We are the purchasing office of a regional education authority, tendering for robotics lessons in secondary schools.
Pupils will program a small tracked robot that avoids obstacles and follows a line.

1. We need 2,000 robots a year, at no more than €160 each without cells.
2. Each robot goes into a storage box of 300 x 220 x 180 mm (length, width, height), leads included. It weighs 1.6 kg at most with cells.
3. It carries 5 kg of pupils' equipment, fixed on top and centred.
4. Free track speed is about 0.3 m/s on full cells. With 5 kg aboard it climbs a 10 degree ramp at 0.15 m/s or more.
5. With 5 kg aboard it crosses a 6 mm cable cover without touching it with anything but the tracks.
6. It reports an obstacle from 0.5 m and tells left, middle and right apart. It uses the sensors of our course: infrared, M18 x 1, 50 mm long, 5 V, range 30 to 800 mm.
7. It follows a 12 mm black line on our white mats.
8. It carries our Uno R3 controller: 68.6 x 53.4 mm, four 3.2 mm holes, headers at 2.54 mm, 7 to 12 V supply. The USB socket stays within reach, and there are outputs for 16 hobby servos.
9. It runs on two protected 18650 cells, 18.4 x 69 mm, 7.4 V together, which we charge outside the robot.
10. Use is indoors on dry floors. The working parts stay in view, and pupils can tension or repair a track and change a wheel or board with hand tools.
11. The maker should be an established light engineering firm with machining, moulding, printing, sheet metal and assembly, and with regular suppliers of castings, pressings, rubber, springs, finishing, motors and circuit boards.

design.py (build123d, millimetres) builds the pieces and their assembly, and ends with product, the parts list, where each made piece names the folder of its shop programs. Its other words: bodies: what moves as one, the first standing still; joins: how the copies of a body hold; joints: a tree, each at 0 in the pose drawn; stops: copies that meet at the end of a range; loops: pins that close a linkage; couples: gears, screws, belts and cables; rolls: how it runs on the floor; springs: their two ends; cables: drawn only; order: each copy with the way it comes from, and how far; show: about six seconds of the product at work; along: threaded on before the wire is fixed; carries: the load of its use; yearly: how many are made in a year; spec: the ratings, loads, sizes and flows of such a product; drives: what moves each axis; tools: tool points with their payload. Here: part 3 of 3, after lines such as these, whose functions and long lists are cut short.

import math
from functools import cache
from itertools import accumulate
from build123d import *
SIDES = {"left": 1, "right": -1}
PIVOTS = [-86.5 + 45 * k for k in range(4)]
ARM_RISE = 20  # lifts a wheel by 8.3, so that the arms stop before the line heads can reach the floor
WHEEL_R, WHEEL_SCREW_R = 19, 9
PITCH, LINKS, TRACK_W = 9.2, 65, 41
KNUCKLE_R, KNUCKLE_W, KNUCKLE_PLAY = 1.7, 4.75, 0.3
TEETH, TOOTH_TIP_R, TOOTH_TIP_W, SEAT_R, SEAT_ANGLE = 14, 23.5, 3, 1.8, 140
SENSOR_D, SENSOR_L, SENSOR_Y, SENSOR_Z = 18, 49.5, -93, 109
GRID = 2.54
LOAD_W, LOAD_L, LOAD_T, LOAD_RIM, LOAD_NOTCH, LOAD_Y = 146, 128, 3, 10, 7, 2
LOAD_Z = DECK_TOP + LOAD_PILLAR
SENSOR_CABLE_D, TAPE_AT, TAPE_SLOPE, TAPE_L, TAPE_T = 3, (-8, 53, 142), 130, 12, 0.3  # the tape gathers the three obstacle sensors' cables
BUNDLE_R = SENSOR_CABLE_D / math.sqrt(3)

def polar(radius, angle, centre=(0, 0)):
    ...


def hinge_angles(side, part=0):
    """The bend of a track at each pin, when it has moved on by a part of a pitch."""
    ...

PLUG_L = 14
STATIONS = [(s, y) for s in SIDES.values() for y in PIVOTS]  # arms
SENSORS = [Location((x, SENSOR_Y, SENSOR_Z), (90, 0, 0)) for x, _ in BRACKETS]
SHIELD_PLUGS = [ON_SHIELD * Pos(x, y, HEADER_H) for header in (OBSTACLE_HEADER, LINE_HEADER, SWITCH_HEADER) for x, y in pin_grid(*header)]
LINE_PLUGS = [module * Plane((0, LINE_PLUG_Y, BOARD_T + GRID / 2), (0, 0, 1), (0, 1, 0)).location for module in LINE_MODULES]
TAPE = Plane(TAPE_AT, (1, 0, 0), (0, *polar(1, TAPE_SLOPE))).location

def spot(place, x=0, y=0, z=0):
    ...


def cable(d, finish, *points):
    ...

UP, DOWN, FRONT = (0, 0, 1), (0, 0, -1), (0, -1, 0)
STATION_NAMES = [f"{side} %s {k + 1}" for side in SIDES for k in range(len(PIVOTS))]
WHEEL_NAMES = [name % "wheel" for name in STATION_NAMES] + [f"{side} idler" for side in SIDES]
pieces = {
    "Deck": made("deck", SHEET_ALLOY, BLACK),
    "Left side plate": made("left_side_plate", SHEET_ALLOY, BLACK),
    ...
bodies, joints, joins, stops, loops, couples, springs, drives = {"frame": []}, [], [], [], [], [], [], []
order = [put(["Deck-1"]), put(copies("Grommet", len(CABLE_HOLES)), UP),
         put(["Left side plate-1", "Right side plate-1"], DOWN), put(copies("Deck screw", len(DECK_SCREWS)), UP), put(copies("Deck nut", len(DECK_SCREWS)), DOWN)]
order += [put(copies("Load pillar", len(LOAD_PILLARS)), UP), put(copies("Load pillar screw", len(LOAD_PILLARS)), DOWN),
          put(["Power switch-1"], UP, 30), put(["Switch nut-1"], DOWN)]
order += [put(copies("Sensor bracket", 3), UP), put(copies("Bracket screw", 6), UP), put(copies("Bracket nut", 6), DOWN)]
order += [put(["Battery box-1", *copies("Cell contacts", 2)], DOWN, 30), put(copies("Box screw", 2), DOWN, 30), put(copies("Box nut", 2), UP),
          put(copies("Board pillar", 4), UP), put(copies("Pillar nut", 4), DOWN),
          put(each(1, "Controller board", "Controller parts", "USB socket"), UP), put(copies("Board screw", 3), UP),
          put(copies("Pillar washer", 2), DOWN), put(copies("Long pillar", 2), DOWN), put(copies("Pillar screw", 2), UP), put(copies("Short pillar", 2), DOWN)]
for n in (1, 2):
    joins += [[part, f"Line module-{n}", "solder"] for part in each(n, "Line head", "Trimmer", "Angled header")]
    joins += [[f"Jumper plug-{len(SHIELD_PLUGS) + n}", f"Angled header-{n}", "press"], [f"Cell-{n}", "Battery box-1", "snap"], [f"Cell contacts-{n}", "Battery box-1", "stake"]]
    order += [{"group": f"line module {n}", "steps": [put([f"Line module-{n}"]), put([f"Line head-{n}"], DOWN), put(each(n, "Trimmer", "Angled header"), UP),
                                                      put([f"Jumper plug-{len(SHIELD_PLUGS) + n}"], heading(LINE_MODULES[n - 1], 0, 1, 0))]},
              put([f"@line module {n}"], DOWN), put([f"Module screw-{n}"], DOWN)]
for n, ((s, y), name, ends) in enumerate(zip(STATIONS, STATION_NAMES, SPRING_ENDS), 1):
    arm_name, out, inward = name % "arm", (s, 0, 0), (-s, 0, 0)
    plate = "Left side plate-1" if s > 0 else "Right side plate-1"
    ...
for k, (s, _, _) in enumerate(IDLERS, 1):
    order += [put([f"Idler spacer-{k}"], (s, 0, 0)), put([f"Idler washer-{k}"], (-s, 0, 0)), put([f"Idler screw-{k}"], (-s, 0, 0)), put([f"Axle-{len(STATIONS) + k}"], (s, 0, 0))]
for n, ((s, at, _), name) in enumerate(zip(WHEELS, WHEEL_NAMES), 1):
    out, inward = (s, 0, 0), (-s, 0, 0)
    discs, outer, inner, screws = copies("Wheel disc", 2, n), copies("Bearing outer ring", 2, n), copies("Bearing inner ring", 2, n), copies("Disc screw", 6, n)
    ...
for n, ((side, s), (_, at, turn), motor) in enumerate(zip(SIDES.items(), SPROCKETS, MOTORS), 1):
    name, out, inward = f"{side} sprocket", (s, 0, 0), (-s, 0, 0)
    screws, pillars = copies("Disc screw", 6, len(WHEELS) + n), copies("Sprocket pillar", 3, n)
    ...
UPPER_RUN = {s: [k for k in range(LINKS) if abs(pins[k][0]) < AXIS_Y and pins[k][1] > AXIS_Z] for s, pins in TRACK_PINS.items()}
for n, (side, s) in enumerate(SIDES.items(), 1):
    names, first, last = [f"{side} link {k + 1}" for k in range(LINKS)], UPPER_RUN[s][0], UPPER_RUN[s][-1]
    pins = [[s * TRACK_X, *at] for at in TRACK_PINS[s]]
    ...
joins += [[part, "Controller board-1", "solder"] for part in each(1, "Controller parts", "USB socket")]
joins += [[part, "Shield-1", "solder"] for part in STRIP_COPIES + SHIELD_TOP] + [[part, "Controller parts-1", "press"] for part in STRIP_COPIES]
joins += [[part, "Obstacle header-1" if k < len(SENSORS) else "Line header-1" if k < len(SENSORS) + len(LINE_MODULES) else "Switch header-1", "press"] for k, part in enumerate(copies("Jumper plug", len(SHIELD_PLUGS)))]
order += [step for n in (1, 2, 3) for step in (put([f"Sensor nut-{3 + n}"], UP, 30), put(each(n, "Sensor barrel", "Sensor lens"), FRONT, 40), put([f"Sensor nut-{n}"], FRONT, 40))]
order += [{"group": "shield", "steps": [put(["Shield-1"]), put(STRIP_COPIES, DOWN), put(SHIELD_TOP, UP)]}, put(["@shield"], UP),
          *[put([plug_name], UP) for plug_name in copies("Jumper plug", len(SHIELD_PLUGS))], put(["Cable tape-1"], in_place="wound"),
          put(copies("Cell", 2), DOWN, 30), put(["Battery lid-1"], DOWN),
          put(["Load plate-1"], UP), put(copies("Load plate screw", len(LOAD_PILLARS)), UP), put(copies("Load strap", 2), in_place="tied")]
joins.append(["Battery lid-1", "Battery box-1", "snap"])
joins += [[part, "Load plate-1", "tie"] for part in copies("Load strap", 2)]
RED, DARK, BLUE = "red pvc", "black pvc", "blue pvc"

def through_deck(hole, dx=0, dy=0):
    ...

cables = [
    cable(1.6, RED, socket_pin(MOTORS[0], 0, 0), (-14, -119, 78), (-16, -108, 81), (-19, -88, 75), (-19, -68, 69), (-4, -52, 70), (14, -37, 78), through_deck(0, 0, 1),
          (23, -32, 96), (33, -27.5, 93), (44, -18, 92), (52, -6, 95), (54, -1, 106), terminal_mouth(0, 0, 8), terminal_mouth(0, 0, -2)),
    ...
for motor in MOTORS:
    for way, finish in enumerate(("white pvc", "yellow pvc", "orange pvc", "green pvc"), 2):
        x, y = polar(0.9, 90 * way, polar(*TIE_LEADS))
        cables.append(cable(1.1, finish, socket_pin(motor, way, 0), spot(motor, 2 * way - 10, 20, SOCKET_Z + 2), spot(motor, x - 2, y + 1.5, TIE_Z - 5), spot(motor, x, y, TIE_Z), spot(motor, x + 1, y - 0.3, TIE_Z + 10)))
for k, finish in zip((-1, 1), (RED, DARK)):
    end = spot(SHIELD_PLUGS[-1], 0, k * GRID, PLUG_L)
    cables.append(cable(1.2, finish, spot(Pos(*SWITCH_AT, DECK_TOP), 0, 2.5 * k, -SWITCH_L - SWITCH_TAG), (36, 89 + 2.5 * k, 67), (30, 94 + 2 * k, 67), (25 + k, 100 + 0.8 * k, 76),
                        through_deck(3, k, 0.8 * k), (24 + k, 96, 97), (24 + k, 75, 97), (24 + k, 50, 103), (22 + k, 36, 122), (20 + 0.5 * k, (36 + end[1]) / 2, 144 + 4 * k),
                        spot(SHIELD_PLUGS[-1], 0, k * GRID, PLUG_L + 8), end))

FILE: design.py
# No lead passes under the controller. The obstacle sensors' cables go round its right side, rise behind it in their tape and drop onto the shield; the line leads rise in front of it
SENSOR_RUNS = [[(50, -32, 104), (38, -28.5, 102), (10, -28.5, 98), (-22, -28.5, 94.5), (-36, -22, 93), (-39.5, 0, 93), (-39.5, 30, 93), (-26, 50, 96), (-10, 59, 109), (-6.5, 61, 125)],
               [(-3.5, -32, 104), (-13, -28.5, 101), (-28, -28.5, 98), (-40.5, -20, 94), (-43, 0, 93), (-43, 31, 93), (-29, 53, 96), (-13, 61, 109), (-9.7, 61, 125)],
               [(-53, -32, 103), (-49, -16, 94.5), (-47, 2, 93), (-46.5, 32, 93), (-31, 57, 96), (-13, 66, 108), (-8, 65, 126)]]
for run, angle, end in zip(SENSOR_RUNS, (330, 210, 90), ((-6, 43, 150.5), (-10, 43, 150.5), (-8, 44, 154))):
    run += [spot(TAPE, *polar(BUNDLE_R, angle), z) for z in (-TAPE_L / 2, 0, TAPE_L / 2)] + [end]
LINE_RUNS = [[(22.5, -44, 27), (23, -38, 40), (17, -34, 58), (0, -33, 65), (-13, -33.5, 72), (-16.4, -34, 82), through_deck(1, 1.6), (-16.4, -34, 106), (-14.5, -28, 120), (-10, -17, 125.5), (-7.5, -12, 133)],
             [(-22.5, -44, 27), (-24, -38, 40), (-22, -35, 62), (-19.6, -34, 82), through_deck(1, -1.6), (-19.6, -34, 106), (-18, -28, 120), (-13.5, -17, 125.5), (-11, -12, 133)]]
starts = [spot(place, 0, -3.5, -SENSOR_L - 2) for place in SENSORS] + [spot(place, z=PLUG_L) for place in LINE_PLUGS]
for start, run, plug_place in zip(starts, SENSOR_RUNS + LINE_RUNS, SHIELD_PLUGS):
    cables.append(cable(SENSOR_CABLE_D, DARK, start, *run))
    for k, finish in zip((-1, 0, 1), (DARK, RED, BLUE)):
        end = spot(plug_place, 0, k * GRID, PLUG_L)
        crest = [end[0], (end[1] + run[-1][1]) / 2, max(run[-1][2], end[2] + 10) + 2 + k]
        cables.append(cable(1.2, finish, run[-1], crest, spot(plug_place, 0, k * GRID, PLUG_L + 8), end))


def driven(pitches, seconds, sill=False):
    whole, part = divmod(pitches, 1)
    move = {"roll": pitches * PITCH, **{name: math.degrees(pitches * PITCH / (WHEEL_R + KNUCKLE_R)) for name in WHEEL_NAMES if name not in FLOOR_WHEELS}}
    for side, s in SIDES.items():
        move[f"{side} sprocket"] = pitches * 360 / TEETH
        move |= {f"{side} link {k + 1}": round(hinge_angles(s, part)[(k + int(whole)) % LINKS] - hinge_angles(s)[k], 3) for k in range(LINKS) if k != UPPER_RUN[s][0]}
    for name, (_, y) in zip(STATION_NAMES, STATIONS):
        move[name % "arm"] = sill * max(0, ARM_RISE - 2 - 0.6 * abs(pitches * PITCH - 40 - (y - PIVOTS[0])))
    return {"move": move, "seconds": seconds, "steady": True}


FLOOR_WHEELS = {name: f"Wheel disc-{2 * n}" for n, name in enumerate(WHEEL_NAMES, 1) if name.endswith("wheel 2")}
QUARTERS = 4 * (len(UPPER_RUN[1]) - 2)

product = {
    "name": "Tracked obstacle avoidance robot",
    "yearly": 2000,
    "pieces": pieces,
    "bodies": bodies,
    "joins": joins,
    "joints": joints,
    "stops": stops,
    "loops": loops,
    "couples": couples,
    "springs": springs,
    "drives": drives,
    "cables": cables,
    "order": order,
    "rolls": {"along": list(FRONT), "wheels": [list(wheel) for wheel in FLOOR_WHEELS.items()]},
    "show": [*[driven(k / 4, 0.035, sill=True) for k in range(1, QUARTERS + 1)], driven(QUARTERS / 4, 0.5), *[driven(k / 4, 0.025) for k in reversed(range(QUARTERS))]],
    "tools": [{"on": "Load plate-1", "at": [0, LOAD_Y, LOAD_Z + LOAD_T], "payload_kg": 5}],
    "carries": [{"on": ["Load plate-1"], "newtons": 50}],
    "spec": {"grams": 1540, "size": [195, 275, None], "volts": 7.4},  # estimate: about 1.13 kg of chassis, 0.31 kg of boards, sensors, cells and leads, and 0.1 kg of load plate
}
